# Palletizing robot: product brief

**Who needs it and why**
- Operators of bottling, bagging and building-material plants stack cases, bags and layers round the clock. They run and repair the machines themselves.
- They need a floor-mounted, five-axis palletizing robot arm that keeps its gripper level.

**Targets**
- Payload 180 kg at a reach of 3,195 mm, from the base's vertical axis to the gripper's axis.
- No dead sector: pallets stand all round the base.
- Speed: at least 90°/s for the base and both arm joints, and 200°/s for turning the gripper.
- Repeatability ±0.06 mm, so that taught points carry over when a robot is replaced.
- Mass at most 1,300 kg, for existing floors and cranes.

**Safety and service**
- With power lost, the loaded arm stays where it is in any position.
- An overrun of the base or an arm joint at full speed and payload is stopped mechanically. Whatever is used up can be renewed on site.
- Two fitters can change any motor without taking the arm apart.

**Environment**
- Dust and hosing down: IP65 for drives, electronics and electrical connections.

**Must fit**
- Floor plate: eight M24 anchors at (±375, ±285) and (±285, ±375) mm; two 20 mm pins at (315, 315) and (−315, −315).
- Grippers: the 125 mm circle of ISO 9409-1, but with twelve M12, 80 mm spigot, 10 mm pin. Their hoses need a clear way of at least 50 mm through the middle.
- Control cabinet (supplied separately, 400 V three-phase): one 30-contact motor plug, size 24 B, and one 12-contact M23 data plug, both at the rear of the base.

**Volume and maker**
- 1,200 a year.
- The maker is a heavy-machinery builder with its own foundry and machine shop. It cannot grind gear teeth, and its deburring tumbler does not take large castings, so their edges are brushed by hand.

---

### What 180 kg at 3,195 mm asks
The payload weighs 1,766 N. With the arm stretched it hangs 2,845 mm in front of the shoulder, which makes 5.0 kN m. The arm's own weight brings the shoulder to about 10.8 kN m. The elbow gets about 4.7 kN m: 2.65 from the payload, 1.1 from a 75 kg wrist, and 0.9 from a 154 kg forearm taken at mid-length. The wrist's tilt axis gets about 0.7 kN m with the flange level and the payload centred under it. The drives of the two vertical axes lift no weight; they only accelerate it.

### Where the five axes lie
A1 turns the column, A2 and A3 are shoulder and elbow, A5 keeps the flange level and A6 turns the gripper. The shoulder stands 350 mm out and 675 mm up. The upper arm is 1,350 mm, the forearm 1,220 mm, and the flange hangs 280 mm beyond A5. At the lowest shoulder angle of 5° above level, 350 + 1,345 + 1,220 + 280 gives 3,195 mm.

The elbow motor could stay at the shoulder and work through a rod. Its 13 kN m of peak torque would put 59 kN into a rod on a 220 mm crank. At the ends of a 155° travel the lever shrinks to sin 12.5°, and the force grows beyond 250 kN. A motor at the elbow costs A2 only 26 kg × 9.81 × 1.345 m = 0.34 kN m, so every joint gets its own motor and reducer.

The upper arm is carried on one side and bows outward. The forearm folds past it, then sweeps back so that the flange lies in the plane of A1. A forked shoulder would need another bearing, in line with the reducer's.

### Taking the weight off the shoulder
A2 has a 28 N m motor and a reduction of 223. At 85% efficiency it gives 5.3 kN m rated and 14.2 peak. Carrying 10.8 kN m continuously would need a motor twice as large. A steel spring that may lose half its 39 kN over 260 mm stores 10 kJ; at about 1.6 J/cm³ that is 50 kg of wire alone.

A hydraulic cylinder working against nitrogen is flatter in force and weighs about 50 kg complete. Bore 63 and rod 32 leave 2,313 mm², so 168 bar pulls 39 kN. On a lever of 210 mm this bears 8.2 kN m with the arm low, and leaves 2.6 for the drive. With the arm leaning fully back, the cylinder has passed its centre and pulls the other way with about 6.2 kN m, partly offset by the arm's weight if the forearm is raised. With it level and loaded, the drive exceeds its rated torque.

Pressure can leak away, so A2's brake has two discs. 84 N m × 223 = 18.8 kN m, 1.7 times the unbalanced load.

### Motors and reducers
Two motor sizes serve all axes: 28 N m for A1 to A3, 9.5 N m for A5 and A6. Bought two-stage cycloidal reducers also carry the joints on their main bearings.

| Axis | Ratio | Rated / peak, kN m | Speed |
|---|---|---|---|
| A1 | 197 | 4.7 / 12.6 | 105°/s |
| A2 | 223 | 5.3 / 14.2 | 107°/s |
| A3 | 205 | 4.9 / 13.0 | 114°/s |
| A5 | 132 | 1.1 / 3.4 | 173°/s |
| A6 | 87 | 0.7 / 2.2 | 242°/s |

A1 turns about 3,700 kg m² with the arm stretched, so its peak torque reaches full speed in about 0.55 s.

A1 and A6 must be hollow, for cables and gripper hoses. Their motors stand beside the axis and drive through spur pairs of 24/104 and 24/72 teeth. The teeth are hobbed, case-hardened and polished, since they can't be ground here; each mesh therefore gets 0.25 mm of backlash.

Joint screws hold by friction. At A2, eighteen M16 on a 264 mm circle at 120 kN each and a friction of 0.12 hold 34 kN m against the brake's 18.8. A6's nine M8 at 29 kN on 144 mm hold only 2.3 against a peak of 2.2, so that joint needs a diamond-coated friction shim.

### A stop for more than one turn
With no dead sector, A1 needs ±185°. A fixed stop can't allow that, because its dog would meet the stop within one turn. Here the dog pushes a slider 80 mm along a rod until an aluminium crush tube meets an ear of the base at 187°.

The drive can push 12.6 kN m / 0.284 m = 44 kN, which the 70 × 3.5 mm tube must bear unharmed. It gives at about 135 kN, and 56 mm of folding at 110 kN takes the 6.2 kJ of an overrun. Shoulder and elbow have solid plastic buffers that flatten and are replaced.

### Iron below, aluminium beyond the elbow
At 100 sets a month, patterns and cores pay. Welded boxes would need too much labour for these curved, hollow shapes. Base, column and upper arm are sand cast in ductile iron, with nominal walls of 9 mm in column and arm. Iron is over twice as stiff as aluminium, and the mass lies near the shoulder. Forearm and wrist are A356 treated to T6; iron with the same walls would weigh 2.6 times as much, far out on the lever.

Machined faces carry 3 mm of stock. The column and both arm links have cast flats to lie on during machining. Covers and cable brackets are laser-cut sheet; pins, rods and sleeves are turned.

### Cables through the turning joints
A tube with a 72 mm bore leads the harness up through A1. The motor cores run loose in one sleeve there, so that they can twist over 370°. The data cable gets about 370° a metre if only the upright half of this stretch turns, and bears 375; an endurance run must prove it. From the column a conduit runs through the hollow upper arm, and a thinner one follows the outside of the forearm. The brackets that hold a gland are slotted, so a finished harness is laid in sideways before split glands close round it. Resolver cables end at a converter board in a sealed box on the column, and one data cable goes on to the cabinet.

### Building and repairing it
The base stands on an open frame, because the A1 reducer's screws, the harness and the bottom cover go in from below. Column, upper arm, forearm and wrist follow, with their reducers. Then come motors, counterbalance, harness, covers and the three-piece drum.

Each motor sits on a pilot with four screws and a spline; the heaviest weighs 27 kg. Its brake leaves with it, so the arm must be propped first, and the oil drained where it stands above the opening. For A2 the cylinder's pressure must also be let off through its filling valve, while the brake's 18.8 kN m still hold the arm: with the payload off, the cylinder's 8.2 kN m beats the arm's own 10.8 − 5.0 = 5.8 and would throw it upward. After that, only the 5.8 press on the prop.

### Check against the brief
- **Payload and reach:** 3,195 mm met by geometry. Low and stretched, with the payload centred under the flange, A2 and A5 stay within rated torque. A3's margin of about 0.2 kN m rests on estimated masses, which must be worked out. A2 leaning fully back can exceed its rating: the cylinder's lever or pressure must change before the test.
- **No dead sector:** met, 370°.
- **Speed:** the settings exceed the targets, but ask up to 4,000 rpm of the motors; to be tested.
- **Repeatability:** missed where a point is approached from both sides. 0.25 / 130 / 45.5 × 3,195 = 0.135 mm, or ±0.07, from A1's spur pair alone. Approach from one side is to be tested. The controller must therefore end each A1 move from the same side; the buyer must be asked about the cycle time this costs. Whether taught points carry over isn't shown: the spread of zeroing gauges and link lengths must be worked out.
- **Mass:** met, against 1,300 kg. The specified mass is 1,093 kg; the links add up to an estimated 1,170 kg, which weighing must settle.
- **Power loss:** met by calculation. The brakes hold 18.8, 8.6 and 1.6 kN m at A2, A3 and A5, against 10.8, 4.7 and 0.7.
- **Overrun:** the stopping is to be tested; renewal on site is missed as drawn. Local yielding is expected, so the castings are inspected afterwards. They can't be renewed on site, so their stop seats must be worked out to outlast buffers and crush tube without yielding, which may add weight.
- **Motor change:** met, with the arm propped, the cylinder's pressure let off for A2 and, for A1, the cables above the motor moved aside.
- **IP65:** to be tested. It rests on the motors, gearboxes, converter box and sockets; hood and drum only guard and drain.
- **Floor plate, gripper and plugs:** met, with eight anchor holes, two 20 mm pin holes, twelve M12 on 125 mm, 80 mm seat, 10 mm pin hole and both rear sockets. The clear bore is 60 mm against 50.
- **1,200 a year:** processes suit it; not costed. Machine hours and hand brushing are still to be added up.
- **Round-the-clock work:** not shown; reducer and bearing life must be calculated for a stacking cycle.

Weak spots remain. The A1 reducer can only be changed with the robot lifted off its plate. The elbow conduit bends on about 69 mm, where 116 is advisable, and the wrist loop is also tight; both loops must be widened and need an endurance run. The upper arm's ridge may hold a shrink void at its lower end, so first castings are radiographed. A5 moved out of level with the arm folded can hit the column, so the controller keeps the axes coupled.

The model below doesn't yet have stronger stop seats, the changed lever or pressure of the cylinder, A6's friction shim or the wider cable loops. We won't release the robot before they are worked out and drawn.

design.py (build123d, millimetres) builds the pieces and their assembly, and ends with product, the parts list, where each made piece names the folder of its shop programs. Its other words: bodies: what moves as one, the first standing still; joins: how the copies of a body hold; joints: a tree, each at 0 in the pose drawn; stops: copies that meet at the end of a range; loops: pins that close a linkage; couples: gears, screws, belts and cables; followers: pushed along until they touch; springs: their two ends; order: each copy with the way it comes from, and how far; show: about six seconds of the product at work; stands: false if it is held, hung or bolted down; mounted: what a wall, door or bench holds; pushed: stays until it is moved on; yearly: how many are made in a year; spec: the ratings, loads, sizes and flows of such a product; drives: what moves each axis; tools: tool points with their payload; harnesses: wires and cables with their ends, holds and runs, cut to length. Part 1 of 4:

FILE: design.py
"""Five-axis palletizing robot, 180 kg at 3195 mm: base, column, upper arm, forearm, hollow wrist and counterbalance."""
import math
from collections import defaultdict
from functools import cache
from typing import NamedTuple

from build123d import *


# ---------------------------------------------------------------- faces and features


def top(z, x=0, y=0):
    return Plane((x, y, z), x_dir=(1, 0, 0), z_dir=(0, 0, 1))


def under(z, x=0, y=0):
    return Plane((x, y, z), x_dir=(1, 0, 0), z_dir=(0, 0, -1))


def near(y, x=0, z=0):
    return Plane((x, y, z), x_dir=(1, 0, 0), z_dir=(0, -1, 0))


def far(y, x=0, z=0):
    return Plane((x, y, z), x_dir=(1, 0, 0), z_dir=(0, 1, 0))


def front(x, y=0, z=0):
    return Plane((x, y, z), x_dir=(0, 1, 0), z_dir=(1, 0, 0))


def rear(x, y=0, z=0):
    return Plane((x, y, z), x_dir=(0, -1, 0), z_dir=(-1, 0, 0))


def polar(radius, angle):
    return radius * math.cos(math.radians(angle)), radius * math.sin(math.radians(angle))


def on(plane, x=0, y=0, z=0, turn=0, flip=False):
    """A plane shifted within another, turned about its normal, and perhaps turned over."""
    c, s = polar(1, turn)
    return Plane(plane.from_local_coords((x, y, z)), x_dir=plane.x_dir * c + plane.y_dir * s, z_dir=plane.z_dir * (-1 if flip else 1))


def rim(plane, radius, angle, facing=0):
    """A plane on a circle about another's normal; it looks outward, or along the circle with facing = 90 or -90."""
    c, s = polar(1, angle + facing)
    return Plane(plane.from_local_coords(polar(radius, angle)), x_dir=plane.z_dir, z_dir=plane.x_dir * c + plane.y_dir * s)


def side_of(plane):
    """The plane through another's x and its normal."""
    return Plane(plane.origin, x_dir=plane.x_dir, z_dir=-plane.y_dir)


def ring(radius, count, start=0):
    return tuple(polar(radius, start + 360 * k / count) for k in range(count))


def grid(length, width):
    return tuple((x * length / 2, y * width / 2) for x, y in ((1, 1), (-1, 1), (-1, -1), (1, -1)))


STOCK = 3  # on every cast face that is machined
LEAD = 0.8  # lead-in of seats and spigots
MOUTH = 0.3  # countersink of tapped and reamed holes
PIN_PLAY, PLAY, WIDE_PLAY = 0.02, 0.05, 0.08  # off the radius of a ground pin, of a spigot, and of one as wide as a reducer
SQUEEZE = 0.6  # of lips and sleeves on their shafts
SHAFT_SEAL = 10  # section and width, DIN 3760
CORD, CORD_GROOVE = 2, (2.7, 1.5)  # O-rings in the reducers' faces, squeezed by a quarter
POINT = 0.3  # height of a drill's point, in diameters
CORNER = 8  # inside corners of milled pads
PITCH = {3: 0.5, 4: 0.7, 5: 0.8, 6: 1, 8: 1.25, 10: 1.5, 12: 1.75, 16: 2}
CLEAR = {3: 3.4, 4: 4.5, 5: 5.5, 6: 6.6, 8: 9, 10: 11, 12: 13.5, 16: 17.5}
CAP_HEAD = {3: (5.5, 2.5), 4: (7, 3), 5: (8.5, 4), 6: (10, 5), 8: (13, 6), 10: (16, 8), 12: (18, 10), 16: (24, 14)}  # ISO 4762: head, key
NUT = {3: (5.5, 2.4), 4: (7, 3.2), 6: (10, 5.2), 8: (13, 6.8)}  # ISO 4032: across flats, height
CENTRE = ((0, 0),)


class Holes(NamedTuple):
    """Like holes in one face. With a pitch they are tapped; spot = (d, height) clears the metal above the face."""
    plane: Plane
    points: tuple
    d: float
    depth: float
    pitch: float = 0
    spot: tuple = ()
    reamed: bool = False

    @property
    def core(self):
        return round(self.d - self.pitch + 0.01, 1) if self.pitch else self.d - (0.2 if self.d < 13 else 0.5) * self.reamed

    @property
    def drilled(self):
        return self.depth + 3 * self.pitch + (2 if self.d < 13 else 0.1) * self.reamed

    def places(self, lift=0):
        return [on(self.plane, x, y, lift) for x, y in self.points]


def tapped(plane, points, size, depth, spot=()):
    return Holes(plane, points, size, depth, PITCH[size], spot)


def port(plane, points=CENTRE, depth=15, sunk=0):
    """M18 x 1.5 port, DIN 3852; where it has to seal, its spot face is sunk."""
    return Holes(plane, points, 18, depth, 1.5, (30, sunk) if sunk else ())


GAUGE_PIN, GAUGE_GAP = 46, 2.5  # from a zeroing cartridge's seat to its pin's tip, and on to the other link
GAUGE_REACH = GAUGE_PIN + GAUGE_GAP


def gauge_holes(axis, seat, wall, sunk=0):
    """The port of a zeroing cartridge, and the way of its pin through the wall."""
    return {f"{axis} gauge": port(seat, depth=13, sunk=sunk), f"{axis} gauge pin": Holes(seat, CENTRE, 10, wall + 1)}


def notch(plane, d=10):
    """The reference cone in the other link, whose lowest point the cartridge's pin finds."""
    return Holes(plane, CENTRE, d, 0.5)


class Seat(NamedTuple):
    """A round face or bore, machined down to its plane."""
    plane: Plane
    outer: float
    inner: float = 0
    depth: float = STOCK + 1
    lead: float = 0


class Pad(NamedTuple):
    """An oblong face, machined down to its plane."""
    plane: Plane
    length: float
    width: float
    depth: float = STOCK + 1


# ---------------------------------------------------------------- axes
SHOULDER_X, SHOULDER_Z = 350, 675
UPPER_ARM, FOREARM = 1350, 1220
WRIST_X, FLANGE_DROP = 280, 250
A2_POSE, A3_POSE = -38.5, 74
A5_POSE = -(A2_POSE + A3_POSE)  # the flange hangs level
POSE = {"A1": 0, "A2": A2_POSE, "A3": A3_POSE, "A5": A5_POSE, "A6": 0}
# The controller ends each travel, and keeps the forearm between 60 degrees up and 120 down, so that A5 can follow.
# Buffered stops stand 1 to 5 degrees beyond both ends of A1, A2 and A3.
TRAVEL = {"A1": (-185, 185), "A2": (-140, -5), "A3": (0, 155), "A5": (-120, 60), "A6": (-350, 350)}
SPEED = {"A1": 105, "A2": 107, "A3": 114, "A5": 173, "A6": 242}
ZEROING = {"A1": 0, "A2": -90, "A3": 90, "A5": 0, "A6": 0}  # where each cartridge faces its notch
PAYLOAD_KG, MASS_KG = 180, 1093


# ---------------------------------------------------------------- drives
class Motor(NamedTuple):
    side: float
    length: float
    pilot: float  # radius
    circle: float  # radius of the four screws
    screw: int
    shaft: float  # radius in the bearings
    stub: float  # flange to shaft end
    spline: tuple  # ISO 14, six splines: minor, major, width
    rated: float  # N m
    peak: float
    brake: float
    kilograms: float
    brake_discs: int = 1


LARGE = Motor(180, 270, 57, 100, 12, 20, 55, (28, 32, 7), 28, 75, 42, 26)
# A2's brake has a second disc under the same springs and coil. It holds 18.8 kN m at the joint: 1.7 times the 10.8 that
# weight and payload ask if the counterbalance has lost all its pressure
TWIN_BRAKE = LARGE._replace(brake=2 * LARGE.brake, brake_discs=2, kilograms=27)
SMALL = Motor(126, 222, 47.5, 72.5, 8, 15, 45, (18, 22, 5), 9.5, 30, 12, 10)
MOTOR_FLANGE, MOTOR_PILOT, MOTOR_COLLAR, MOTOR_BEARING = 10, 4, 10, 16
BRAKE_PLATE, BRAKE_SLOT, BRAKE_PITCH, BRAKE_GAP = 6, 5, 7.5, 0.3  # the brakes are drawn released
SOCKET_RISE, SOCKET_REACH, SOCKET_BACK = 20, 26, (72, 34)  # angled M23 sockets: power, resolver


class Reducer(NamedTuple):
    """Two-stage cycloidal unit. z = 0 is the case's sealed end; the carrier stands out above it."""
    hub: float  # radius of the carrier
    race: float  # section of the main bearings
    disc: float
    bore: float  # radius of the passage through the carrier
    sun: int  # teeth of module 2
    planet: int
    head: float  # height of the carrier's face
    case: float  # radius
    carrier_screws: tuple  # radius, count, size
    case_screws: tuple
    motor: Motor
    rings: tuple  # bores of the O-rings in the case's and the carrier's face, inside their screws
    carrier_flange: float = 0  # radius
    case_flange: tuple = ()  # radius, top, seat
    hollow: float = 0  # radius inside the centre gear
    wheel: float = 0  # height of the gear wheel's seat

    @property
    def discs(self):
        """Top and bottom of the ring of pins."""
        return -SEAL - self.race, -SEAL - self.race - 2 * self.disc - 3

    @property
    def gears(self):
        """Top and bottom of the first stage."""
        return self.discs[1] - self.race - 4, self.discs[1] - self.race - 4 - FIRST_STAGE

    @property
    def end(self):
        return self.gears[1] - 2

    @property
    def seat(self):
        return self.case_flange[2] if self.case_flange else self.end

    @property
    def ratio(self):
        return RING_PINS * self.planet / self.sun


SEAL, FIRST_STAGE, RING_PINS, PILOT = 8, 9, 52, 6
CARRIER_THREAD = 19  # at most, so that the holes end short of the oil
A1 = Reducer(150, 15, 17, 50, 48, 42, 28, 196, (222, 24, 12), (180, 24, 12), LARGE, (338, 415), carrier_flange=238, hollow=41, wheel=38)
A2 = Reducer(150, 15, 17, 28, 17, 73, 10, 180, (132, 18, 16), (200, 24, 12), TWIN_BRAKE, (370, 238), case_flange=(216, -20, -45))
A3 = Reducer(122, 14, 16, 28, 15, 59, 50, 165, (212, 24, 12), (150, 24, 12), LARGE, (278, 395), carrier_flange=230)
A5 = Reducer(84, 11, 11, 21, 15, 38, 9, 104, (72, 12, 10), (119, 16, 10), SMALL, (216, 125), case_flange=(132, -34, -52))
A6 = Reducer(84, 11, 11, 43, 41, 22, 8, 102, (72, 12, 8), (112, 16, 8), SMALL, (208, 98), case_flange=(121, 0, -48), hollow=34, wheel=-105)
A1_PILOT = 202


class Spur(NamedTuple):
    module: float
    pinion: int
    wheel: int
    width: float
    web: float
    screws: tuple  # radius, count, size

    @property
    def centres(self):
        return self.module * (self.pinion + self.wheel) / 2


A1_SPUR = Spur(2.5, 24, 104, 20, 10, (61, 6, 8))
A6_SPUR = Spur(2, 24, 72, 16, 8, (50, 6, 6))
# Pinions and wheels are case-hardened to 60 HRC. Their flanks bear 1500 MPa for life and get 1020 at peak torque, dynamic and face loads counted.
# Of a mesh's 0.25 of backlash the locating fits can take 0.13 and the quench 0.07. The flanks are polished in place of ground
BACKLASH, PINION_OVER = 0.25, 2
DOWEL, DOWEL_DEPTH = 8, 10
# A pilot centres each face of a reducer, so its dowel only clocks it: a diamond pin, pressed in with its two lands facing along the screw circle.
# Its hole may lie 0.2 nearer to the axis or further out, and the pilot's play adds 0.08
DOWEL_LAND, DOWEL_WAIST, DOWEL_PLAY = 1, 5.5, 0.03
DOWEL_GRIP = 0.025  # the shank is ground to r6, 0.004 to 0.028 tight in H7; both holes are blind, so the pin is shut in
BUFFER_R, BUFFER_HEIGHT = 25, 28


def circle_of(screws):
    return ring(screws[0], screws[1], 180 / screws[1] if screws[1] == 16 else 0)


def dowel_of(screws):
    """Between two screws."""
    return (polar(screws[0], 180 if screws[1] == 16 else 180 + 180 / screws[1]),)


def dowel_hole(plane, screws, deeper=0):
    return Holes(plane, dowel_of(screws), DOWEL, DOWEL_DEPTH + 1 + deeper, reamed=True)


def motor_holes(plane, m):
    return tapped(plane, ring(m.circle, 4, 45), m.screw, 18)


# ---------------------------------------------------------------- conduit brackets and clips
SHEET, BEND = 3.04, 4  # brackets: thickness, inside radius


class Bracket(NamedTuple):
    """The foot lies on z = 0 toward +x; the leg rises from a bend at x = 0."""
    angle: float
    leg: float  # straight length up to the gland's axis


LOW, LEANING, FLAT = Bracket(90, 44), Bracket(50, 90), Bracket(0, 110)
BRACKET_FOOT, BRACKET_WIDTH = 44, 88
BRACKET_SCREWS = ((32, -26), (32, 26))
GLAND_THREAD, GLAND_D, GLAND_HEAD, GLAND_NUT = 63, 76, 26, 8  # M63 x 1.5, EN 60423
CONDUIT_D, BRANCH_D, TRUNK_D, LOOM_D, CORES_D = 56, 30, 34, 32, 27
BRACKET_SLOT = CONDUIT_D + 2  # the finished harness is laid in sideways; a split gland and nut then close round it
CLIP_WALL, CLIP_WIDTH, CLIP_OFFSET = 2.5, 16, 26


def gland_plane(foot, b):
    """The leg's face on the side of the foot, at the gland's axis."""
    c, s = polar(1, b.angle)
    at = (-BEND * s - b.leg * c, 0, SHEET + BEND * (1 - c) + b.leg * s)
    return Plane(foot.from_local_coords(at), x_dir=foot.y_dir, z_dir=foot.x_dir * s + foot.z_dir * c)


def bracket_pad(foot, depth=STOCK + 1):
    return Pad(on(foot, BRACKET_FOOT / 2), BRACKET_FOOT + 16, BRACKET_WIDTH + 12, depth)


def clip_plane(foot):
    """Across the conduit, in a clip that is screwed on at the foot's origin."""
    return Plane(foot.from_local_coords((0, -CLIP_OFFSET, BRANCH_D / 2 + CLIP_WALL)), x_dir=foot.y_dir, z_dir=foot.x_dir)


# ---------------------------------------------------------------- base
FOOT, FOOT_HEIGHT, FOOT_DISC, FOOT_LUG = 830, 28, 408, 240
ANCHORS = (*grid(750, 570), *grid(570, 750))
SOLE, SOLE_HEIGHT = (176, 96), 2
SOLES = tuple(on(under(0), *polar(448, a), turn=a + 90) for a in (45, 135, 225, 315))
JACKS = grid(700, 700)
DRUM_R, DRUM_SHEET, DRUM_FOOT, DRUM_TOP = 395, 1.52, FOOT_HEIGHT + STOCK + 1, 281
DRUM_RIM, DRUM_SCREW_Z, DRUM_SCREWS = 50, 39, (30, 90, 150, 210, 270, 330)
SHELLS, SEAM = {"Left": (60, 180), "Right": (180, 240), "Front": (240, 420)}, 0.05  # degrees; the drum comes off in three
STRAP_Z, STRAP_T, STRAP_WIDTH, STRAP_HOLE = 262, 12.7, 14, 2  # ties two shells; its holes lie so many degrees from the seam
A1_Z = 280  # the carrier's face under the column
A1_PLANE = top(A1_Z - A1.head)
BASE_TOP = A1_Z - A1.head + A1.end
BASE_PLATE = 20
COVER_SEAT, COVER_R, COVER_SHEET, COVER_SCREWS = under(7), 344, 2.28, ring(333, 6, 30)  # under the harness
TUBE_R, TUBE_WALL, TUBE_FOOT, TUBE_TOP = 40, 4, 138, 350
BOX_BACK, BOX_FRONT, BOX_WIDTH, BOX_HEIGHT, BOX_FLANGE, HOOD_SHEET = -560, -348, 220, 124, 28, 1.52
BOX_SCREWS = tuple((x, y * (BOX_WIDTH / 2 + 17)) for x in (-400, -530) for y in (-1, 1))
POWER_AT, DATA_AT, EARTH_AT, DRAIN_AT = (0, 58), (-86, 100), (86, 100), (88, 40)  # on the connector plate
POWER_CUTOUT, POWER_SCREWS, DATA_CUTOUT, DATA_SCREWS = (113, 36), grid(130, 32), 20, grid(25, 25)  # size 24 B housing, M23 flange
SOCKET_SHELL = 44  # behind each socket, sealed, with a gland that takes the screen
BASE_BRACKET = on(top(FOOT_HEIGHT + SHEET, BOX_FRONT - 4), turn=180)
STOP_AXIS, STOP_ROD_R, STOP_TRAVEL = far(0, 284, 196), 25, 80
SLIDER_R, SLIDER_DISC, SLIDER_HUB, SLIDER_SPIGOT = 54, 24, 40, 8
CRUSH_R, CRUSH_WALL, CRUSH_LENGTH = 35, 3.5, 80
EAR_Y, EAR_T, EAR_TOP = STOP_TRAVEL + SLIDER_HUB / 2 + CRUSH_LENGTH, 34, 231
STOP_ROD_HALF = EAR_Y + EAR_T + 9
# The parts of an ear: the height of each, and its plans below and on top, as x and y from the ear's face
EAR_PARTS = {"plate": (EAR_TOP, ((240, -3), (335, -3), (315, EAR_T + 4), (240, EAR_T + 4)), ((244, 1.6), (331, 1.6), (313, EAR_T), (244, EAR_T))),
             "buttress": (EAR_TOP, ((188, -1), (256, -1), (253, 98), (196, 98)), ((192, 3.6), (252, 3.6), (249, 70), (200, 70))),
             "step": (164, ((240, 20), (317, 20), (290, 58), (240, 58)), ((240, 20), (313, 20), (288, 54), (240, 54))),
             "wedge": (162, ((272, -110), (316, -110), (316, 16), (272, 16)), ((275, 3), (313, 3), (313, 16), (275, 16))),
             "sole": (DRUM_RIM - 2, ((290, -6), (345, -6), (307, 56), (261, 104), (226, 104)), ((290, -4), (342, -4), (305, 55), (260, 102), (228, 102)))}
DOG_T, DOG_R, DOG_WIDTH, DOG_TIP, DOG_SPAN, DOG_SCREWS = 19.05, 304, 64, 12, 65, circle_of(A1.carrier_screws)[8:17]
DECK_R, DECK_UNDER, DECK_TOP = 410, 284, 298
A1_GAUGE_R, A1_GAUGE_AT = 328, 110
A1_GAUGE = top(DECK_TOP - 1, *polar(A1_GAUGE_R, A1_GAUGE_AT))
# The first post carries the notch; the base lies on all four while its soles are machined
POSTS = [top(A1_GAUGE.origin.Z - GAUGE_REACH, *polar(A1_GAUGE_R, a)) for a in (A1_GAUGE_AT + ZEROING["A1"], 210, 305, 72)]
BASE_FACES = {
    **{f"sole {k + 1}": Pad(sole, SOLE[0] + 8, SOLE[1] + 8) for k, sole in enumerate(SOLES)},
    **{f"post {k + 1}": Seat(post, 14) for k, post in enumerate(POSTS)},
    "cover seat": Seat(COVER_SEAT, COVER_R + 2, 316, 6),
    "screw face": Seat(under(BASE_TOP - BASE_PLATE), 192, 166),
    "top rim": Seat(top(BASE_TOP + PILOT), 218, 188),
    "reducer seat": Seat(top(BASE_TOP), A1.case, 158, PILOT, LEAD),
    "tube passage": Seat(top(TUBE_FOOT - 10), TUBE_R - TUBE_WALL + 1, 0, 34),
    "tube seat": Seat(top(TUBE_FOOT), TUBE_R, 0, 22, LEAD),
    "drum seat": Seat(top(FOOT_HEIGHT), DRUM_R + 16, DRUM_R - DRUM_SHEET - 0.1, DRUM_RIM - FOOT_HEIGHT + 1),
    "box face": Pad(top(FOOT_HEIGHT, -386), 84, BOX_WIDTH + 2 * BOX_FLANGE + 16),
}
BASE_HOLES = {
    "jacks": tapped(top(FOOT_HEIGHT + STOCK), JACKS, 12, 40),
    "anchors": Holes(top(FOOT_HEIGHT), ANCHORS, 26, 32, spot=(50, 4)),
    "locating pins": Holes(top(FOOT_HEIGHT + STOCK), ((315, 315), (-315, -315)), 20, 33, reamed=True),
    "weep holes": Holes(top(FOOT_HEIGHT + STOCK), (*grid(340, 640), (362, 0)), 9, 33),
    "reducer": Holes(top(BASE_TOP), circle_of(A1.case_screws), CLEAR[12], BASE_PLATE + 1),
    "dowel": dowel_hole(top(BASE_TOP), A1.case_screws),
    "box": tapped(top(FOOT_HEIGHT), BOX_SCREWS[:2], 6, 14),
    "bracket": tapped(on(BASE_BRACKET, z=-SHEET), BRACKET_SCREWS, 8, 16),
    "cover": tapped(COVER_SEAT, COVER_SCREWS, 6, 13),
    "drain": port(under(BASE_TOP - 16, -105, -50), CENTRE, 18, 3),
    "A1 notch": notch(POSTS[0]),
    **{f"stop rod {k + 1}": Holes(on(STOP_AXIS, z=side * STOP_ROD_HALF, flip=side < 0), CENTRE, 2 * STOP_ROD_R + 0.5, STOP_ROD_HALF - EAR_Y + 4) for k, side in enumerate((1, -1))},
    **{f"drum {a}": tapped(rim(top(DRUM_SCREW_Z), DRUM_R - DRUM_SHEET - 0.1, a), CENTRE, 6, 18) for a in DRUM_SCREWS},
}

# ---------------------------------------------------------------- column
CROWN = 0.04  # of every lofted flank
# Rows: x, near y, far y, bottom z, top z, near corner, far corner.
COLUMN_ROWS = (
    (-550, -160, 30, 455, 625, 30, 40), (-460, -135, 110, 385, 635, 35, 60), (-330, -128, 200, 285, 665, 40, 80),
    (-150, -128, 270, 235, 735, 45, 90), (0, -120, 288, 225, 810, 50, 90), (150, -90, 284, 225, 890, 50, 80),
    (270, -55, 272, 255, 930, 40, 70), (350, -40, 262, 300, 940, 30, 60), (450, -35, 254, 368, 922, 30, 55),
    (530, -35, 248, 440, 872, 30, 50), (590, -35, 244, 525, 795, 30, 50), (610, -35, 242, 582, 738, 30, 50),
    (618, -35, 240, 622, 698, 30, 50), (620, -35, 239, 648, 672, 30, 50))
COLUMN_TAIL, COLUMN_WALL, COLUMN_TOP = (85, -158, -20), 9, 932
# The iron is EN-GJS-500-7, which yields at 320 MPa; the column's highest stress is 100 at rest, and 195 at A1's peak torque with 198 bar in the counterbalance.
# The counterbalance's pull runs from the tail to the cheek through this bead, along the near edge of the top window; x and z
BEAD = ((-450, 565), (-450, 605, 10), (-330, 644, 200), (-150, 712, 200), (-72, 748, 30), (28, 622, 20), (5, 575, 20), (-130, 600, 150), (-330, 585, 200))
BEAD_PLAN = ((-460, -100), (-460, -124), (-165, -124, 100), (-115, -138, 100), (-30, -138, 60), (30, -108), (30, -100))  # 14 clear of the upper accumulator
CHAMBER_TOP, FLOOR_TOP = 324, 338  # over the A1 gears
CHEEK_Y, CHEEK_BACK, SWING_R = 25, 59, 305
CHEEK = near(CHEEK_Y, SHOULDER_X, SHOULDER_Z)
SWING_BAY = Plane((132, -26, 729), x_dir=(0, 0, 1), z_dir=polar(1, -76))  # for the arm leaning back
RIM_PLANE = Plane((0, 0, 810), x_dir=(2, 0, 1), z_dir=(-1, 0, 2))  # lies in the column's sloping back
RIM_RAMP = ((18, -70), (102, CHEEK_Y - 1, 70), (190, CHEEK_Y - 1), (190, -100), (18, -100))
A2_STOP = (190, 224)  # the faces of the rib that both A2 buffers meet
A2_PLANE = far(CHEEK_Y + PILOT - A2.head, SHOULDER_X, SHOULDER_Z)
A2_GAUGE_R, A2_GAUGE_AT, HUB_Y = 234, 160, 21  # its pin passes the cheek and feels the rim of the arm's hub
A2_GAUGE = on(CHEEK, *polar(A2_GAUGE_R, A2_GAUGE_AT), CHEEK_Y - HUB_Y - GAUGE_REACH, flip=True)
A1_MOTOR, A2_MOTOR = top(346, -A1_SPUR.centres), far(70, SHOULDER_X, SHOULDER_Z)
TOP_WINDOW, SIDE_WINDOW = (-375, -55, -105, 220), (295, 205, 160)  # x and y limits; centre and half axes
PIVOT_X, PIVOT_Z, PIVOT_FACE, PIVOT_DEPTH, BALANCER_Y = -550, 540, -168, 60, -215
PIN_R = 22.5
RDC_PLANE = top(656, -478, -25)
RDC_SCREWS = ((46, -55), (46, 55), (18, -55), (18, 55))
TRUNK_BRACKET = far(CHEEK_BACK + 8, 106, SHOULDER_Z)
FLOOR_BRACKET = top(FLOOR_TOP + 6, -170, 152)
TAIL_BRACKET = on(under(420, -540, -120), turn=90)
DECK_BRACKET = top(DECK_TOP + 2, -150, -332)
# The robot is lifted by three M16 eyebolts round its centre of gravity: two in the deck, and one on the tail, clear of the counterbalance
EYEBOLT_R, TAIL_EYEBOLT = 365, top(622, -604, -65)
COLUMN_FACES = {
    "A1 face": Seat(under(A1_Z), 248, 190),
    "A1 pilot": Seat(under(A1_Z + PILOT), A1_PILOT, 180, PILOT, LEAD),
    "A1 motor face": Pad(A1_MOTOR, LARGE.side, LARGE.side),
    "A1 motor pilot": Seat(on(A1_MOTOR, z=-PILOT), LARGE.pilot, 0, PILOT, LEAD),
    "seal seat": Seat(under(CHAMBER_TOP + SHAFT_SEAL), TUBE_R + SHAFT_SEAL, 0, SHAFT_SEAL, LEAD),
    "box face": Pad(on(RDC_PLANE, 10), 124, 160),
    "floor pad": bracket_pad(FLOOR_BRACKET),
    "deck pad": Pad(on(DECK_BRACKET, BRACKET_FOOT / 2), BRACKET_FOOT + 16, BRACKET_WIDTH + 12),
    "tail pad": bracket_pad(TAIL_BRACKET, 14),
    "A2 face": Seat(CHEEK, 176, 140),
    "A2 seat": Seat(on(CHEEK, z=-PILOT), A2.hub, 114, PILOT, LEAD),
    "pivot face": Seat(near(PIVOT_FACE, PIVOT_X, PIVOT_Z), 46),
    "pivot bore": Seat(near(PIVOT_FACE + PIVOT_DEPTH, PIVOT_X, PIVOT_Z), PIN_R, 0, PIVOT_DEPTH, LEAD),
    "A2 motor face": Pad(A2_MOTOR, 188, 188),
    "A2 motor pilot": Seat(on(A2_MOTOR, z=-PILOT), LARGE.pilot, 0, PILOT, LEAD),
    "A2 screw face": Seat(far(CHEEK_BACK, SHOULDER_X, SHOULDER_Z), 147, 119, 12),
    "trunk pad": bracket_pad(TRUNK_BRACKET)._replace(length=BRACKET_FOOT + 10),
}
COLUMN_HOLES = {
    "eyebolts": tapped(top(DECK_TOP), (polar(EYEBOLT_R, -35), polar(EYEBOLT_R, 100)), 16, 22),
    "tail eyebolt": tapped(TAIL_EYEBOLT, CENTRE, 16, 28),
    "deck tooling": Holes(top(DECK_TOP), (polar(EYEBOLT_R, 215),), 9, DECK_TOP - DECK_UNDER + 1),
    "A2 oil": port(far(CHEEK_BACK + STOCK - 1, SHOULDER_X, SHOULDER_Z), ((0, 106), (0, -106)), 32, 2),
    "core vents": Holes(CHEEK, tuple(polar(200, 180 + side * a) for side in (-1, 1) for a in (20, 26, 32)), 9, 30),
    "spare": tapped(CHEEK, (polar(262, -108), polar(284, -104)), 6, 8),
    "A1 reducer": tapped(under(A1_Z), circle_of(A1.carrier_screws), 12, 24),
    "A1 dowel": dowel_hole(under(A1_Z), A1.carrier_screws),
    "A1 motor": motor_holes(A1_MOTOR, LARGE),
    "A1 oil": port(top(FLOOR_TOP - 2), ((-88, 128),), 18, 3),
    "A2 reducer": Holes(on(CHEEK, z=-PILOT), circle_of(A2.carrier_screws), CLEAR[16], CHEEK_BACK - CHEEK_Y),
    "A2 dowel": dowel_hole(on(CHEEK, z=-PILOT), A2.carrier_screws),
    "A2 motor": motor_holes(A2_MOTOR, LARGE),
    "pivot": tapped(near(PIVOT_FACE + PIVOT_DEPTH, PIVOT_X, PIVOT_Z), CENTRE, 12, 22),
    "box": tapped(RDC_PLANE, RDC_SCREWS, 6, 14),
    **{name: tapped(foot, BRACKET_SCREWS, 8, 19) for name, foot in
       (("trunk", TRUNK_BRACKET), ("floor", FLOOR_BRACKET), ("tail", TAIL_BRACKET), ("deck", DECK_BRACKET))},
    "buffer": tapped(rim(on(CHEEK, z=-28), 268, -2), CENTRE, 10, 18),  # a bumper on the rim, no stop of an axis
    "breather": port(rim(on(CHEEK, z=-105), 270, 65), depth=30),
    "A1 gauge": port(A1_GAUGE, depth=18, sunk=2),
    **gauge_holes("A2", A2_GAUGE, GAUGE_PIN),
}

# ---------------------------------------------------------------- upper arm: A2 at the origin, A3 along +x
ARM_ROWS = (
    (-75, -325, -112, -150, 232, 30, 60), (-50, -330, -108, -178, 273, 30, 60), (0, -340, -100, -204, 295, 30, 60),
    (80, -358, -70, -220, 280, 28, 60), (200, -376, -38, -215, 232, 24, 70), (350, -386, -65, -200, 195, 24, 80),
    (520, -386, -110, -184, 176, 24, 90), (720, -378, -140, -170, 164, 24, 90), (900, -360, -134, -164, 162, 24, 90),
    (1030, -335, -108, -166, 168, 24, 90), (1150, -302, -70, -178, 182, 22, 70), (1250, -278, -54, -191, 193, 20, 50),
    (1350, -254, -52, -199, 199, 18, 30))
ARM_HEAD, ARM_WALL = (201, -180, -52), 9
HUB_R, CUP_FLOOR, CUP_BACK = 242, -78, -92
ARM_SEAT = CHEEK_Y + PILOT - A2.head + A2.seat
HEEL_Z, HEEL_FACE, HEEL_PIN, HEEL_SLOT, HEEL_R = 220, -338, 200, 66, 27
HEEL_CAP, HEEL_CAP_T, HEEL_SCREWS = 55, 8, ring(40, 4, 45)
BOWL_Y = -150  # rim of the open foot
ARCH = ((-300, -250), (-70, -250), (-70, -170), (40, -170, 60), (92, -100, 80), (92, 0, 120), (45, 90, 200), (-42, 156, 60), (-73, 196, 40), (-73, 320), (-300, 320))
# The heel stands on a solid root that reaches from the cup's back to the bowl's rim and runs out into the bowl's wall; x and z, outside and inside
HEEL_ROOT, HEEL_FILLET = ((-196, 30), (-150, 200, 170), (0, 250, 190), (150, 200, 170), (200, 30)), 22
HEEL_BACKING = ((-225, 40), (-125, 170, 150), (38, 174, 40), (88, 224, 80), (215, 222), (60, 330), (-225, 330))
BELLOWS_ROOM = ((70, 33), (112, 44), (170, 75))  # a trough in the heel for the arm leaning back: way from the pin, and radius
FOOT_LIP = ((-70, BOWL_Y), (-300, BOWL_Y), (-300, -385), (91, -385), (88, -320, 150), (55, -245, 150), (0, -195, 200))
HEAD_WINDOW = (175, 1272, 12, 126)  # radius about A3; x, z and radius of its lower end
ELBOW_Y = 25  # the A3 carrier's face on the forearm
A3_PLANE = far(ELBOW_Y - A3.head)
HEAD_SEAT = ELBOW_Y - A3.head + A3.end
HEAD_FLOOR, HEAD_SKIRT = HEAD_SEAT - 25, -42
ARM_PADS = (near(-382, 232, 0), near(-346, 1030, 0))  # for the user's equipment
ARM_PAD, ARM_PAD_HOLES = (62, 132), ((0, -22), (0, 22))
FOOT_PAD, FOOT_PAD_HOLES = near(-372), ((173, -70), (194, -135))  # for a conduit clip of the user's
RIDGE_ROWS = ((330, -382, -376, -8, 8, 6, 2), (480, -396, -368, -40, 40, 34, 4), (650, -396, -360, -46, 46, 40, 4),
              (820, -379, -355, -33, 33, 28, 4), (970, -344, -340, -6, 6, 5, 2))
RIDGE_FLAT = -392
ARM_BRIDGE, BRIDGE_R, BRIDGE_SPAN = front(400, -240, -40), 10, 54  # cast across the hollow; the conduit is strapped to it
HEAD_BRACKET = near(HEAD_FLOOR - 3, 1228, 0)
ARM_EARTH = on(near(HEAD_FLOOR - STOCK, UPPER_ARM), *polar(175, 157.5))
FOLD_R, FOLD_STOP, FOLD_STOP_Y, FOLDED = 262, 106, 17, 158  # radius, angle and end of the lug that the forearm's buffer meets, and A3 there
STRETCH_R, STRETCH_STOP, STRETCH_Y = 330, 186, -28  # radius, angle and y of the buffer that the stretched forearm meets
A2_STOP_R, FRONT_STOP, REAR_STOP = 268, -130, 42.5  # radius and angles of the seats of the A2 buffers
A3_NOTCH_AT, STOP_LUG = FOLD_STOP - 5, 48
ARM_FACES = {
    "hub rim": Seat(far(HUB_Y), HUB_R + 4, 222),
    "A2 face": Seat(far(ARM_SEAT), 219, 170),
    "A2 pilot": Seat(far(ARM_SEAT - 12), A2.case, 160, 12, LEAD),
    "A3 seat": Seat(far(HEAD_SEAT, UPPER_ARM), A3.case, 124, PILOT + STOCK, LEAD),
    "A3 screw face": Seat(near(HEAD_FLOOR, UPPER_ARM), 160, 139),
    "head pad": bracket_pad(HEAD_BRACKET),
    "heel face": Seat(near(HEEL_FACE, 0, HEEL_Z), HEEL_CAP + 2, 0, 12),
    "lower pad": Pad(ARM_PADS[0], ARM_PAD[0] + 12, ARM_PAD[1] + 12),
    "upper pad": Pad(ARM_PADS[1], ARM_PAD[0] + 12, ARM_PAD[1] + 12),
}
ARM_HOLES = {
    "A2 oil": port(near(CUP_BACK + 1), ((-130, 30), (-95, -100)), 18, 2),
    "A3 oil": port(near(HEAD_FLOOR + 7, UPPER_ARM), (polar(102, 100), polar(102, -100)), 21, 2),
    "A2 reducer": tapped(far(ARM_SEAT), circle_of(A2.case_screws), 12, 24),
    "A2 dowel": dowel_hole(far(ARM_SEAT), A2.case_screws),
    "A3 reducer": Holes(far(HEAD_SEAT, UPPER_ARM), circle_of(A3.case_screws), CLEAR[12], HEAD_SEAT - HEAD_FLOOR + STOCK + 1),
    "A3 dowel": dowel_hole(far(HEAD_SEAT, UPPER_ARM), A3.case_screws),
    "heel pin": Holes(near(HEEL_FACE, 0, HEEL_Z), CENTRE, 2 * HEEL_R, HEEL_PIN + 2, reamed=True),
    "heel cap": tapped(near(HEEL_FACE, 0, HEEL_Z), HEEL_SCREWS, 8, 16),
    "head": tapped(HEAD_BRACKET, BRACKET_SCREWS, 8, 15),
    "lower pad": tapped(ARM_PADS[0], ARM_PAD_HOLES, 8, 16),
    "upper pad": tapped(ARM_PADS[1], ARM_PAD_HOLES, 8, 16),
    "earth": tapped(ARM_EARTH, CENTRE, 6, 14),
    "A2 buffer": tapped(rim(near(-5), A2_STOP_R, FRONT_STOP, -90), CENTRE, 10, 18),  # meets the column at A2 = 0
    "A2 rear buffer": tapped(rim(near(-5), A2_STOP_R, REAR_STOP, 90), CENTRE, 10, 18),  # and this one at -141
    "A3 buffer": tapped(rim(near(STRETCH_Y, UPPER_ARM), STRETCH_R, STRETCH_STOP, -90), CENTRE, 10, 18),  # meets the forearm at A3 = -4
    "A2 notch": notch(far(HUB_Y, *polar(A2_GAUGE_R, A2_GAUGE_AT + ZEROING["A2"]))),
    "A3 notch": notch(on(near(FOLD_STOP_Y, UPPER_ARM), *polar(FOLD_R, A3_NOTCH_AT), flip=True)),
    "foot": tapped(FOOT_PAD, FOOT_PAD_HOLES, 8, 20),
}

# ---------------------------------------------------------------- forearm: A3 at the origin, A5 along +x
FOREARM_ROWS = (
    (0, 46, 215, -218, 212, 22, 40), (150, 43, 205, -198, 207, 22, 40), (300, 32, 182, -140, 190, 22, 40),
    (450, 8, 154, -106, 173, 22, 40), (600, -20, 124, -105, 161, 22, 40), (800, -60, 76, -119, 152, 22, 35),
    (950, -94, 30, -133, 151, 22, 30), (1100, -128, -18, -152, 156, 18, 25), (1220, -144, -40, -155, 159, 16, 12))
FOREARM_ROOT, FOREARM_END, FOREARM_WALL = (212, 46, 205), (157, -142, -41), 11
FOREARM_SEAT, FOREARM_CUP, FOREARM_WEB = -50, -74, -86
A3_MOTOR = on(far(ELBOW_Y + 38), turn=180)
MOTOR_WINDOW = 150
FOREARM_WINDOW = ((1196, 0, 72), (1140, 4, 52))
FOREARM_LUGS = (top(266, -30, 130), top(228, 395, 92))
LUG_R = 39
FOREARM_PADS = (near(-30, 630, 116), near(-22, 575, 22), near(-104, 962, 58), near(-92, 918, -46))
FOREARM_CLIPS = (on(near(-10, 534, 108), turn=-42), on(near(-116, 1016, 32), turn=-16))
EARTH_BOSS = near(22, 318, 92)
FOREARM_PLUGS = (polar(108, 22.5), polar(126, -112.5))
ELBOW_BRACKET = on(near(18, *polar(292, 33)), turn=213)
FOLD_BUFFER = FOLD_STOP + FOLDED + 6  # angle of its seat
FOLD_WEDGE = ((-28, ((238, 4), (238, 7), (238, 10), (285, 9), (285, 7), (285, 4))),  # backs its lug: y, and the corners' radius and angle from the seat
              (ELBOW_Y + 5, ((238, 4), (238, 15), (238, 25), (242, 25), (275, 15), (285, 4))))
FINGER = STRETCH_STOP - 9  # angle of the horn's face
HORN_SECTION = ((190, ELBOW_Y + 2), (STRETCH_R - 23, ELBOW_Y + 2, 20), (STRETCH_R - 23, STRETCH_Y - 28, 6), (STRETCH_R + 25, STRETCH_Y - 28, 6), (STRETCH_R + 25, 105, 50), (190, 185))
HORN_PLAN = (polar(150, 125), polar(213, 131), (*polar(STRETCH_R + 32, 164), 60), polar(STRETCH_R + 50, FINGER), polar(150, FINGER))
HORN_BACK = ((30 - STRETCH_Y, 55), (-ELBOW_Y - 30, 190), (-ELBOW_Y - 30, 260), (30 - STRETCH_Y, 260))
HORN_HOLLOW = (((170, 56), (STRETCH_R + 4, 52, 10), (STRETCH_R + 4, 91, 20), (170, 171)), ((-120, 31), (-345, 43), (-332, 78, 15), (-120, 142)))  # section and plan
A3_GAUGE = far(FOLD_STOP_Y + GAUGE_REACH, *polar(FOLD_R, A3_NOTCH_AT + ZEROING["A3"]))
A5_GAUGE_R, WRIST_BACK = 156, 44
A5_NOTCH = on(near(WRIST_BACK + STOCK - GAUGE_REACH, FOREARM), *polar(A5_GAUGE_R, 180 - ZEROING["A5"]), flip=True)
FOREARM_FACES = {
    "A3 face": Seat(near(ELBOW_Y), 236, 180),
    "A3 pilot": Seat(near(ELBOW_Y + PILOT), A3.carrier_screws[0] - 20, 170, PILOT, LEAD),
    "elbow pad": bracket_pad(ELBOW_BRACKET),
    "motor face": Seat(A3_MOTOR, 130),
    "motor pilot": Seat(on(A3_MOTOR, z=-PILOT), LARGE.pilot, 0, PILOT, LEAD),
    "A5 face": Seat(far(FOREARM_SEAT, FOREARM), 135, 96),
    "A5 pilot": Seat(far(FOREARM_SEAT - 20, FOREARM), A5.case, 84, 20, LEAD),
}
FOREARM_HOLES = {
    **{f"core vent {k + 1}": Holes(p, CENTRE, 9, 36) for k, p in enumerate((near(34, 322), near(-47, 760), far(174, 322), far(83, 760)))},
    "A3 reducer": tapped(near(ELBOW_Y), circle_of(A3.carrier_screws), 12, 35),
    "A3 dowel": dowel_hole(near(ELBOW_Y), A3.carrier_screws),
    "motor": motor_holes(A3_MOTOR, LARGE),
    "A5 reducer": tapped(far(FOREARM_SEAT, FOREARM), circle_of(A5.case_screws), 10, 25),
    "A5 dowel": dowel_hole(far(FOREARM_SEAT, FOREARM), A5.case_screws),
    "A3 oil": port(on(A3_MOTOR, z=-1), ((108, 0), (-108, 0)), 31, 2),
    "A5 oil": port(near(-122, FOREARM), FOREARM_PLUGS, 16, 22),
    "A5 oil ways": Holes(near(-104, FOREARM), FOREARM_PLUGS, 10, 34),
    **{f"pad {k + 1}": tapped(p, CENTRE, 8, 16, (50, 4)) for k, p in enumerate(FOREARM_PADS)},
    **{f"clip {k + 1}": tapped(p, CENTRE, 8, 16, (24, 2)) for k, p in enumerate(FOREARM_CLIPS)},
    **{f"lug {k + 1}": tapped(p, CENTRE, 16, 28) for k, p in enumerate(FOREARM_LUGS)},
    "elbow bracket": tapped(ELBOW_BRACKET, BRACKET_SCREWS, 8, 16),
    "earth": tapped(EARTH_BOSS, CENTRE, 6, 18, (36, 4)),
    **gauge_holes("A3", A3_GAUGE, 40),
    "A5 notch": notch(A5_NOTCH),
    "A3 buffer": tapped(rim(near(-10), FOLD_R, FOLD_BUFFER, -90), CENTRE, 10, 18),
}

# ---------------------------------------------------------------- wrist: A5 at the origin
A5_PLANE = far(FOREARM_SEAT - A5.seat)
WRIST_SEAT = FOREARM_SEAT - A5.seat + A5.head
WRIST_HUB, WRIST_DRUM, WRIST_TOP, WRIST_UNDER, WRIST_SIDE = 110, 129, -80, -178, -130
WRIST_CHEEK = ((-78, WRIST_HUB, 90), (46, WRIST_HUB, 100), (100, 56, 30), (178, 56, 26), (178, WRIST_TOP - 3, 20), (225, WRIST_TOP - 3, 8),
               (225, WRIST_UNDER + 3, 8), (130, WRIST_UNDER + 3, 150), (10, -138, 20), (-25, -165, 20), (-75, -165, 14), (-75, -100, 30), (-WRIST_HUB, -40, 30),
               (-A5_GAUGE_R - 21, -19, 18), (-A5_GAUGE_R - 21, 19, 18), (-WRIST_HUB, 40, 20))
WRIST_BACKING, BACKING_ENDS = 20, ((0, 0, 102), (142, -118, 50))  # thickens the cheek's far side from the hub to the drum; x, z and radius
A5_MOTOR, A6_MOTOR = on(far(WRIST_BACK + WRIST_BACKING), turn=180), top(-75, WRIST_X + A6_SPUR.centres)
A6_PLANE = under(WRIST_UNDER + A6.seat, WRIST_X)
LINER_R, LINER_BORE, LINER_FOOT = 32.5, 30, -FLANGE_DROP + 8  # a clear bore of 60
FLANGE_R, FLANGE_RIM = 111, 12
FLANGE_T = FLANGE_DROP + WRIST_UNDER + A6.seat - A6.head
FLANGE_SCREWS = tuple(polar(A6.carrier_screws[0], 15 + 30 * k) for k in range(12) if k % 4)
FLANGE_DOWEL, FLANGE_DOWEL_TURN = 2, 30  # the dowel is set so far toward the carrier, and turned into a gap between the screws
FLANGE_HOLES = {
    "tool": tapped(under(0), ring(62.5, 12), 12, FLANGE_T + 4),
    "tool pin": Holes(under(0), (polar(62.5, 15),), 10, 9, reamed=True),
    "carrier": Holes(under(9), FLANGE_SCREWS, CLEAR[8], FLANGE_T - 8, spot=(15, 9)),
    "dowel": dowel_hole(on(top(FLANGE_T), turn=FLANGE_DOWEL_TURN), A6.carrier_screws, -FLANGE_DOWEL),
}
WRIST_BRACKET = near(WRIST_SIDE, 208, -120)
WRIST_BRACKET_SCREWS = ((22, -19), (22, 19))
WRIST_LEG, WRIST_TAB, WRIST_RISE = 60, 34, 36  # of the wrist bracket
WRIST_CLIP = on(top(WRIST_TOP + 3, 204, -50), turn=100)
FAR_PAD, OIL_LEVEL = far(127, WRIST_X), -103  # oil runs out at -111, so that 10 of the gear wheel's 16 stand in it
HOLDER_T, HOLDER_SCREWS, A6_GAUGE_DROP = 12.7, ((0, 137), (0, 165)), FLANGE_DROP - FLANGE_RIM - 4.5  # the A6 pin passes between two screw heads
HOLDER_OUTLINE = ((-15, 126, 5), (15, 126, 5), (15, A6_GAUGE_DROP + 14, 12), (-15, A6_GAUGE_DROP + 14, 12))
HOLDER_PORT = port(top(HOLDER_T, 0, A6_GAUGE_DROP), depth=HOLDER_T + 3)
HOLDER_HOLES = (HOLDER_PORT, Holes(top(HOLDER_T), HOLDER_SCREWS, 8.4, HOLDER_T + 1))
A6_NOTCH = notch(rim(top(FLANGE_DROP - A6_GAUGE_DROP), A6.hub + 8, 90 - ZEROING["A6"]), 6)
WRIST_FACES = {
    "A6 face": Seat(under(WRIST_UNDER, WRIST_X), 146, 94),
    "A6 pilot": Seat(under(WRIST_UNDER + 24, WRIST_X), A6.case, 82, 24, LEAD),
    "A6 motor face": Pad(A6_MOTOR, 146, 146),
    "A6 motor pilot": Seat(on(A6_MOTOR, z=-PILOT), SMALL.pilot, 0, PILOT, LEAD),
    "seal seat": Seat(top(WRIST_TOP - SHAFT_SEAL, WRIST_X), LINER_R + SHAFT_SEAL, 0, 16),
    "A5 face": Seat(near(WRIST_SEAT - PILOT), 108, 76),
    "A5 seat": Seat(near(WRIST_SEAT), A5.hub, 58, PILOT, LEAD),
    "side pad": Pad(near(WRIST_SIDE, 260, -126), 132, 92),
    "A5 motor face": Seat(A5_MOTOR, 92),
    "A5 motor pilot": Seat(on(A5_MOTOR, z=-PILOT), SMALL.pilot, 0, PILOT, LEAD),
    "far pad": Pad(on(FAR_PAD, 0, 135), 56, 106),
}

WRIST_HOLES = {
    "cheek tooling": Holes(near(0), ((-48, -140), (156, -10), (112, -80), (122, -142)), 9, 50 + WRIST_BACKING),
    "gusset tooling": Holes(top(-112), ((146, 78),), 9, 18),
    "drum tooling": Holes(top(WRIST_TOP, WRIST_X), circle_of(A6.case_screws)[3::8], 6.8, 80),  # two of the reducer's threads go through
    "A6 reducer": tapped(under(WRIST_UNDER, WRIST_X), circle_of(A6.case_screws), 8, 19),
    "A6 dowel": dowel_hole(under(WRIST_UNDER, WRIST_X), A6.case_screws),
    "A6 motor": motor_holes(A6_MOTOR, SMALL),
    "A5 reducer": Holes(far(WRIST_SEAT + 20 + WRIST_BACKING), circle_of(A5.carrier_screws), CLEAR[10], 21 + WRIST_BACKING, spot=(20.5, 13)),
    "A5 dowel": dowel_hole(near(WRIST_SEAT), A5.carrier_screws),
    "A5 motor": motor_holes(A5_MOTOR, SMALL),
    "bracket": tapped(WRIST_BRACKET, WRIST_BRACKET_SCREWS, 8, 16),
    "tool services": tapped(near(WRIST_SIDE), ((284, -102), (306, -102), (284, -152)), 6, 12),
    "suction": port(near(WRIST_SIDE + 1, 303, -132), depth=30, sunk=2),  # old oil is drawn off here
    "level": port(on(FAR_PAD, 0, -OIL_LEVEL), depth=34),
    "fill": port(top(WRIST_TOP - 2, WRIST_X - 8, 80), depth=19, sunk=3),  # also drains, with the wrist turned over
    "clip": tapped(WRIST_CLIP, CENTRE, 8, 15, (24, 2)),
    "spare": port(near(8, 150, 28), sunk=4),  # plugged; for a holder of tool services
    **gauge_holes("A5", far(WRIST_BACK + STOCK, -A5_GAUGE_R), 41),
    "gauge holder": tapped(FAR_PAD, HOLDER_SCREWS, 8, 15),
}

# ---------------------------------------------------------------- counterbalance: the pivot at the origin, the rod along +x
# Oil on the rod's side of the piston stands at 150 bar with the arm upright and at 168 with it level:
# 39 kN on a lever of 210 then bear 8.2 of the 10.8 kN m that weight and payload ask of A2.
# A quick stroke at 55 C reaches 198 bar; a bursting disc opens at the accumulators' rating.
WORKING_BAR, BURST_BAR = 200, 250
EYE_R, EYE_WIDTH, BEARING_R, BEARING_WIDTH = 80, 90, 42.5, 28  # spherical roller bearings 45 x 85 x 28
EYE_SHOULDER, CIRCLIP_T = 39, 3  # each outer ring lies between a shoulder and a circlip
CIRCLIP_GROOVE = (BEARING_R + 1.75, BEARING_WIDTH / 2, BEARING_WIDTH / 2 + 3.15)  # radius, from, to; DIN 472
BARREL_R, BORE_R, BARREL_FROM, BARREL_TO = 40, 31.5, 62, 445
BARREL_SPIGOT, HEAD_BORE = 39, 32.5  # the piston's seal passes clear of the galleries
HEAD_FROM, HEAD_TO, HEAD_R, HEAD_BAR, HEAD_REACH = 430, 500, 58, 60, 166
GALLERY_X, GLAND_SPIGOT, GLAND_FLANGE, GLAND_SCREWS = 458, 30, 16, ring(46, 6)
BULB_Z, BULB_R, BULB_LENGTH, GAUGE_Z = 132, 77, 255, 104
ROD_R, ROD_THREAD, ROD_END, ROD_EYE_R, ROD_EYE_WIDTH, ROD_NECK = 16, 24, 30, 54, 50, 94
PISTON_FRONT, PISTON_LENGTH, PISTON_SKIRT = 550, 40, 18  # the rod's shoulder from its eye
# Every seal goes on over a polished cone of 20 degrees, ISO 5597. The rod's spanner flats lie on a waist that the seal's lip passes clear
SEAL_LEAD, SEAL_RAMP = 1.5, 4
WAIST_R, WAIST = ROD_R - SEAL_LEAD, 38
# The bellows is 94 long with the arm upright and 380 on the crushed stop; it closes to 80. Its last folds taper to clear the heel
BELLOWS_COLLAR, BELLOWS_CUFF, BELLOWS_WALL = 26, 14, 1.5
BELLOWS_CRESTS, FOLD_DEPTH = (63, 63, 63, 63, 63, 57, 49, 41, 33), 25
HEAD_HOLES = {
    "gland": tapped(front(HEAD_TO), GLAND_SCREWS, 10, 18),
    "bulbs": Holes(rear(HEAD_FROM), ((0, BULB_Z), (0, -BULB_Z)), 22, 16, 1.5),
    "bulb ways": Holes(rear(HEAD_FROM + 16), ((0, BULB_Z), (0, -BULB_Z)), 10, 14),
    "upper gallery": Holes(top(HEAD_REACH, GALLERY_X), CENTRE, 12, HEAD_REACH - 28),
    "lower gallery": Holes(under(-HEAD_REACH, GALLERY_X), CENTRE, 12, HEAD_REACH - 28),
    "plug": Holes(top(HEAD_REACH - 1, GALLERY_X), CENTRE, 18, 15, 1.5, (28, 1)),  # all four ports have spot faces, DIN 3852
    "bursting disc": Holes(under(1 - HEAD_REACH, GALLERY_X), CENTRE, 18, 15, 1.5, (28, 1)),  # it blows toward the deck
    "gauge": Holes(near(1 - HEAD_BAR / 2, GALLERY_X), ((0, GAUGE_Z), (0, -GAUGE_Z)), 12, 21, 1.5, (26, 1)),
}

# ---------------------------------------------------------------- converter box
RDC_LENGTH, RDC_WIDTH, RDC_HEIGHT, RDC_WALL, RDC_FLOOR, RDC_POST = 170, 196, 46, 6, 6, 16
RDC_LID_SCREWS, RDC_CORNER, LID_SHEET = grid(152, 178), 10, 4.76
GASKET, SPACER, SPACER_D = 3, 2, 7  # closed-cell foam, squeezed down to four spacers: its 0.6 N/mm bow the lid by 0.15
GASKET_WINDOW = (RDC_LENGTH - 16, RDC_WIDTH - 16, 28)
BOARD_X, BOARD, BOARD_SCREWS = -32, (76, 156, 1.6), ((-31, -70), (-31, 70), (14, -70), (14, 70), (14, 0))
RDC_WAYS, RDC_WAY_Z = tuple(26 * k - 65 for k in range(6)), 21
PAIRS = ("white", "brown", "green", "yellow", "grey", "pink", "blue", "red")  # DIN 47100, twisted two by two
DATA_CORES = tuple(zip(("VIN", "GND", "TX_P", "TX_N", "RX_P", "RX_N"), PAIRS))
RESOLVER_CORES = tuple(zip(("EXC_P", "EXC_N", "{}_SIN_P", "{}_SIN_N", "{}_COS_P", "{}_COS_N", "{}_TEMP", "GND"), PAIRS))
RDC_FACES = {
    "underside": Pad(under(0), RDC_LENGTH + 10, RDC_WIDTH + 10),
    "rim": Pad(top(RDC_HEIGHT), RDC_LENGTH + 16, RDC_WIDTH + 16),
}
RDC_HOLES = {
    "lid": tapped(top(RDC_HEIGHT), RDC_LID_SCREWS, 4, 11),
    "board": tapped(top(RDC_POST, BOARD_X), BOARD_SCREWS, 3, 8, (14, 3)),
    "column": Holes(top(RDC_FLOOR - 1.5), RDC_SCREWS, CLEAR[6], RDC_FLOOR, spot=(14, 2)),
    "glands": Holes(front(RDC_LENGTH / 2 - 2.5, 0, RDC_WAY_Z), tuple((y, 0) for y in RDC_WAYS), 12, 9, 1.5, (20, 3)),
}


# ---------------------------------------------------------------- modelling helpers
def outline(corners):
    """A polygon; a third number rounds that corner."""
    points = [c[:2] for c in corners]
    if sum(a[0] * b[1] - b[0] * a[1] for a, b in zip(points, points[1:] + points[:1])) < 0:
        points.reverse()
    with BuildSketch() as s:
        Polygon(*points, align=None)
        for x, y, radius in (c for c in corners if len(c) == 3):
            fillet(s.vertices().sort_by_distance((x, y, 0))[0], radius)
    return s.sketch


def oblong(length, width, corner=0):
    return outline([(*p, corner) if corner else p for p in grid(length, width)])


def discs(radius, points):
    with BuildSketch() as s:
        with Locations(*points):
            Circle(radius)
    return s.sketch


def arc_band(inner, outer, start, end):
    """Part of a ring, between two angles."""
    with BuildSketch() as s:
        Circle(outer)
        Circle(inner, mode=Mode.SUBTRACT)
        Polygon((0, 0), *(polar(3 * outer, a) for a in (start, (start + end) / 2, end)), align=None, mode=Mode.INTERSECT)
    return s.sketch


def belt(a, b):
    """Two circles (x, y, radius) and what lies between their tangents."""
    way = math.degrees(math.atan2(b[1] - a[1], b[0] - a[0]))
    spread = math.degrees(math.acos((a[2] - b[2]) / math.dist(a[:2], b[:2])))
    first = [Vector(a[:2]) + Vector(polar(a[2], way + t)) for t in (spread, 180, -spread)]
    second = [Vector(b[:2]) + Vector(polar(b[2], way + t)) for t in (-spread, 0, spread)]
    with BuildSketch() as s:
        with BuildLine():
            ThreePointArc(*first)
            Line(first[2], second[0])
            ThreePointArc(*second)
            Line(second[2], first[0])
        make_face()
    return s.sketch


def raised(sketch, plane, low, high, mode=Mode.ADD):
    """Extrudes a sketch from low to high above a plane."""
    extrude(plane.offset(low) * sketch, high - low, dir=plane.z_dir, mode=mode)


def turned(profile, plane=Plane.XY, mode=Mode.ADD):
    """Revolves (radius, height) corners about a plane's normal."""
    revolve(side_of(plane) * outline(profile), Axis(plane.origin, plane.z_dir), mode=mode)


def band(inner, outer, low, high):
    return [(inner, low), (outer, low), (outer, high), (inner, high)]


def boss(radius, plane, low, high, mode=Mode.ADD):
    turned(band(0, radius, low, high), plane, mode)


def drill(*patterns):
    tools = []
    for h in patterns:
        r, core = h.d / 2, h.core / 2
        lead = MOUTH if h.pitch or h.reamed else 0
        wall = [(r + lead, 0), (r, -lead), (r, -h.depth), (core, -h.depth)] if lead else [(r, 0)]
        mouth = [(0, h.spot[1]), (h.spot[0] / 2, h.spot[1]), (h.spot[0] / 2, 0)] if h.spot else [(0, 0)]
        with BuildPart() as tool:
            turned([*mouth, *wall, (core, -h.drilled), (0, -h.drilled - POINT * h.core)])
        tools += [p.location * tool.part for p in h.places()]
    add(tools, mode=Mode.SUBTRACT, clean=False)


def machine(faces):
    cuts = []
    for f in faces.values():
        with BuildPart() as cut:
            if isinstance(f, Pad):
                raised(oblong(f.length, f.width, CORNER), f.plane, 0, f.depth)
            else:
                mouth = [(f.outer, f.depth - f.lead), (f.outer + f.lead, f.depth)] if f.lead else [(f.outer, f.depth)]
                turned([(f.inner, 0), (f.outer, 0), *mouth, (f.inner, f.depth)], f.plane)
        cuts.append(cut.part)
    add(cuts, mode=Mode.SUBTRACT)


def bracket_boss(foot, depth, mode=Mode.ADD):
    raised(oblong(BRACKET_FOOT + 2, BRACKET_WIDTH, 10), on(foot, BRACKET_FOOT / 2), -depth, STOCK, mode)


def cast_flat(plane, radius):
    turned([(0, 0), (radius, 0), (radius + 8, 4), (0, 4)], plane, Mode.SUBTRACT)


def spline_outline(m, play=0.0):
    minor, major, width = (size + play for size in m.spline)
    corners = []
    for k in range(6):
        for radius, side in ((minor / 2, -1), (major / 2, -1), (major / 2, 1), (minor / 2, 1)):
            corners.append(polar(radius, 60 * k + side * math.degrees(math.asin(width / 2 / radius))))
    return corners


def tooth_flank(module, teeth):
    """Five points up an involute of 20 degrees: radius, and angle from the tooth's middle."""
    pitch = module * teeth / 2
    base, tip = pitch * math.cos(math.radians(20)), pitch + module

    def half(radius):
        roll = [math.acos(min(base / r, 1)) for r in (pitch, radius)]
        return math.degrees((module * math.pi - BACKLASH) / (4 * pitch) + math.tan(roll[0]) - roll[0] - math.tan(roll[1]) + roll[1])

    start = max(base, pitch - 1.25 * module)
    return [(r, half(r)) for r in (start + (tip - start) * f for f in (0, 0.12, 0.35, 0.65, 1))]


def gear_outline(module, teeth):
    """The teeth, the first one on +x."""
    points, root = tooth_flank(module, teeth), module * (teeth / 2 - 1.25)
    (start, foot), (tip, land) = points[0], points[-1]
    with BuildLine(mode=Mode.PRIVATE) as tooth:
        for side in (-1, 1):
            flank = [polar(r, side * half) for r, half in points]
            ThreePointArc(*flank[:3])
            ThreePointArc(*flank[2:])
            if root < start:
                Line(polar(root, side * foot), flank[0])
        Line(polar(tip, -land), polar(tip, land))
        Line(polar(root, foot), polar(root, 360 / teeth - foot))
    with BuildSketch() as s:
        make_face([edge.rotate(Axis.Z, 360 * k / teeth) for k in range(teeth) for edge in tooth.edges()])
    return s.sketch


def section(x, y0, y1, z0, z1, r0, r1):
    """A crowned box across X; r0 and r1 are the corner sizes at y0 and y1."""
    y, z = (y0 + y1) / 2, (z0 + z1) / 2
    cy, cz = CROWN * min(z1 - z0, 2 * (y1 - y0)), CROWN * min(y1 - y0, z1 - z0)
    corners = [Vector(x, *p) for p in ((y0 + cy, z0 + cz), (y1 - cy, z0 + cz), (y1 - cy, z1 - cz), (y0 + cy, z1 - cz))]
    crowns = [Vector(x, *p) for p in ((y, z0 - cz / 2), (y1 + cy / 2, z), (y, z1 + cz / 2), (y0 - cy / 2, z))]

    def toward(corner, crown, size):
        leg = crown - corner
        return corner + leg * (0.85 * math.tanh(size / (0.85 * leg.length)))

    blends = [(toward(c, crowns[k - 1], r), c, toward(c, crowns[k], r)) for k, (c, r) in enumerate(zip(corners, (r0, r1, r1, r0)))]
    edges = []
    for k, blend in enumerate(blends):
        edges += [Edge.make_bezier(*blend), Edge.make_bezier(blend[2], crowns[k], blends[(k + 1) % 4][0])]
    return Wire(edges)
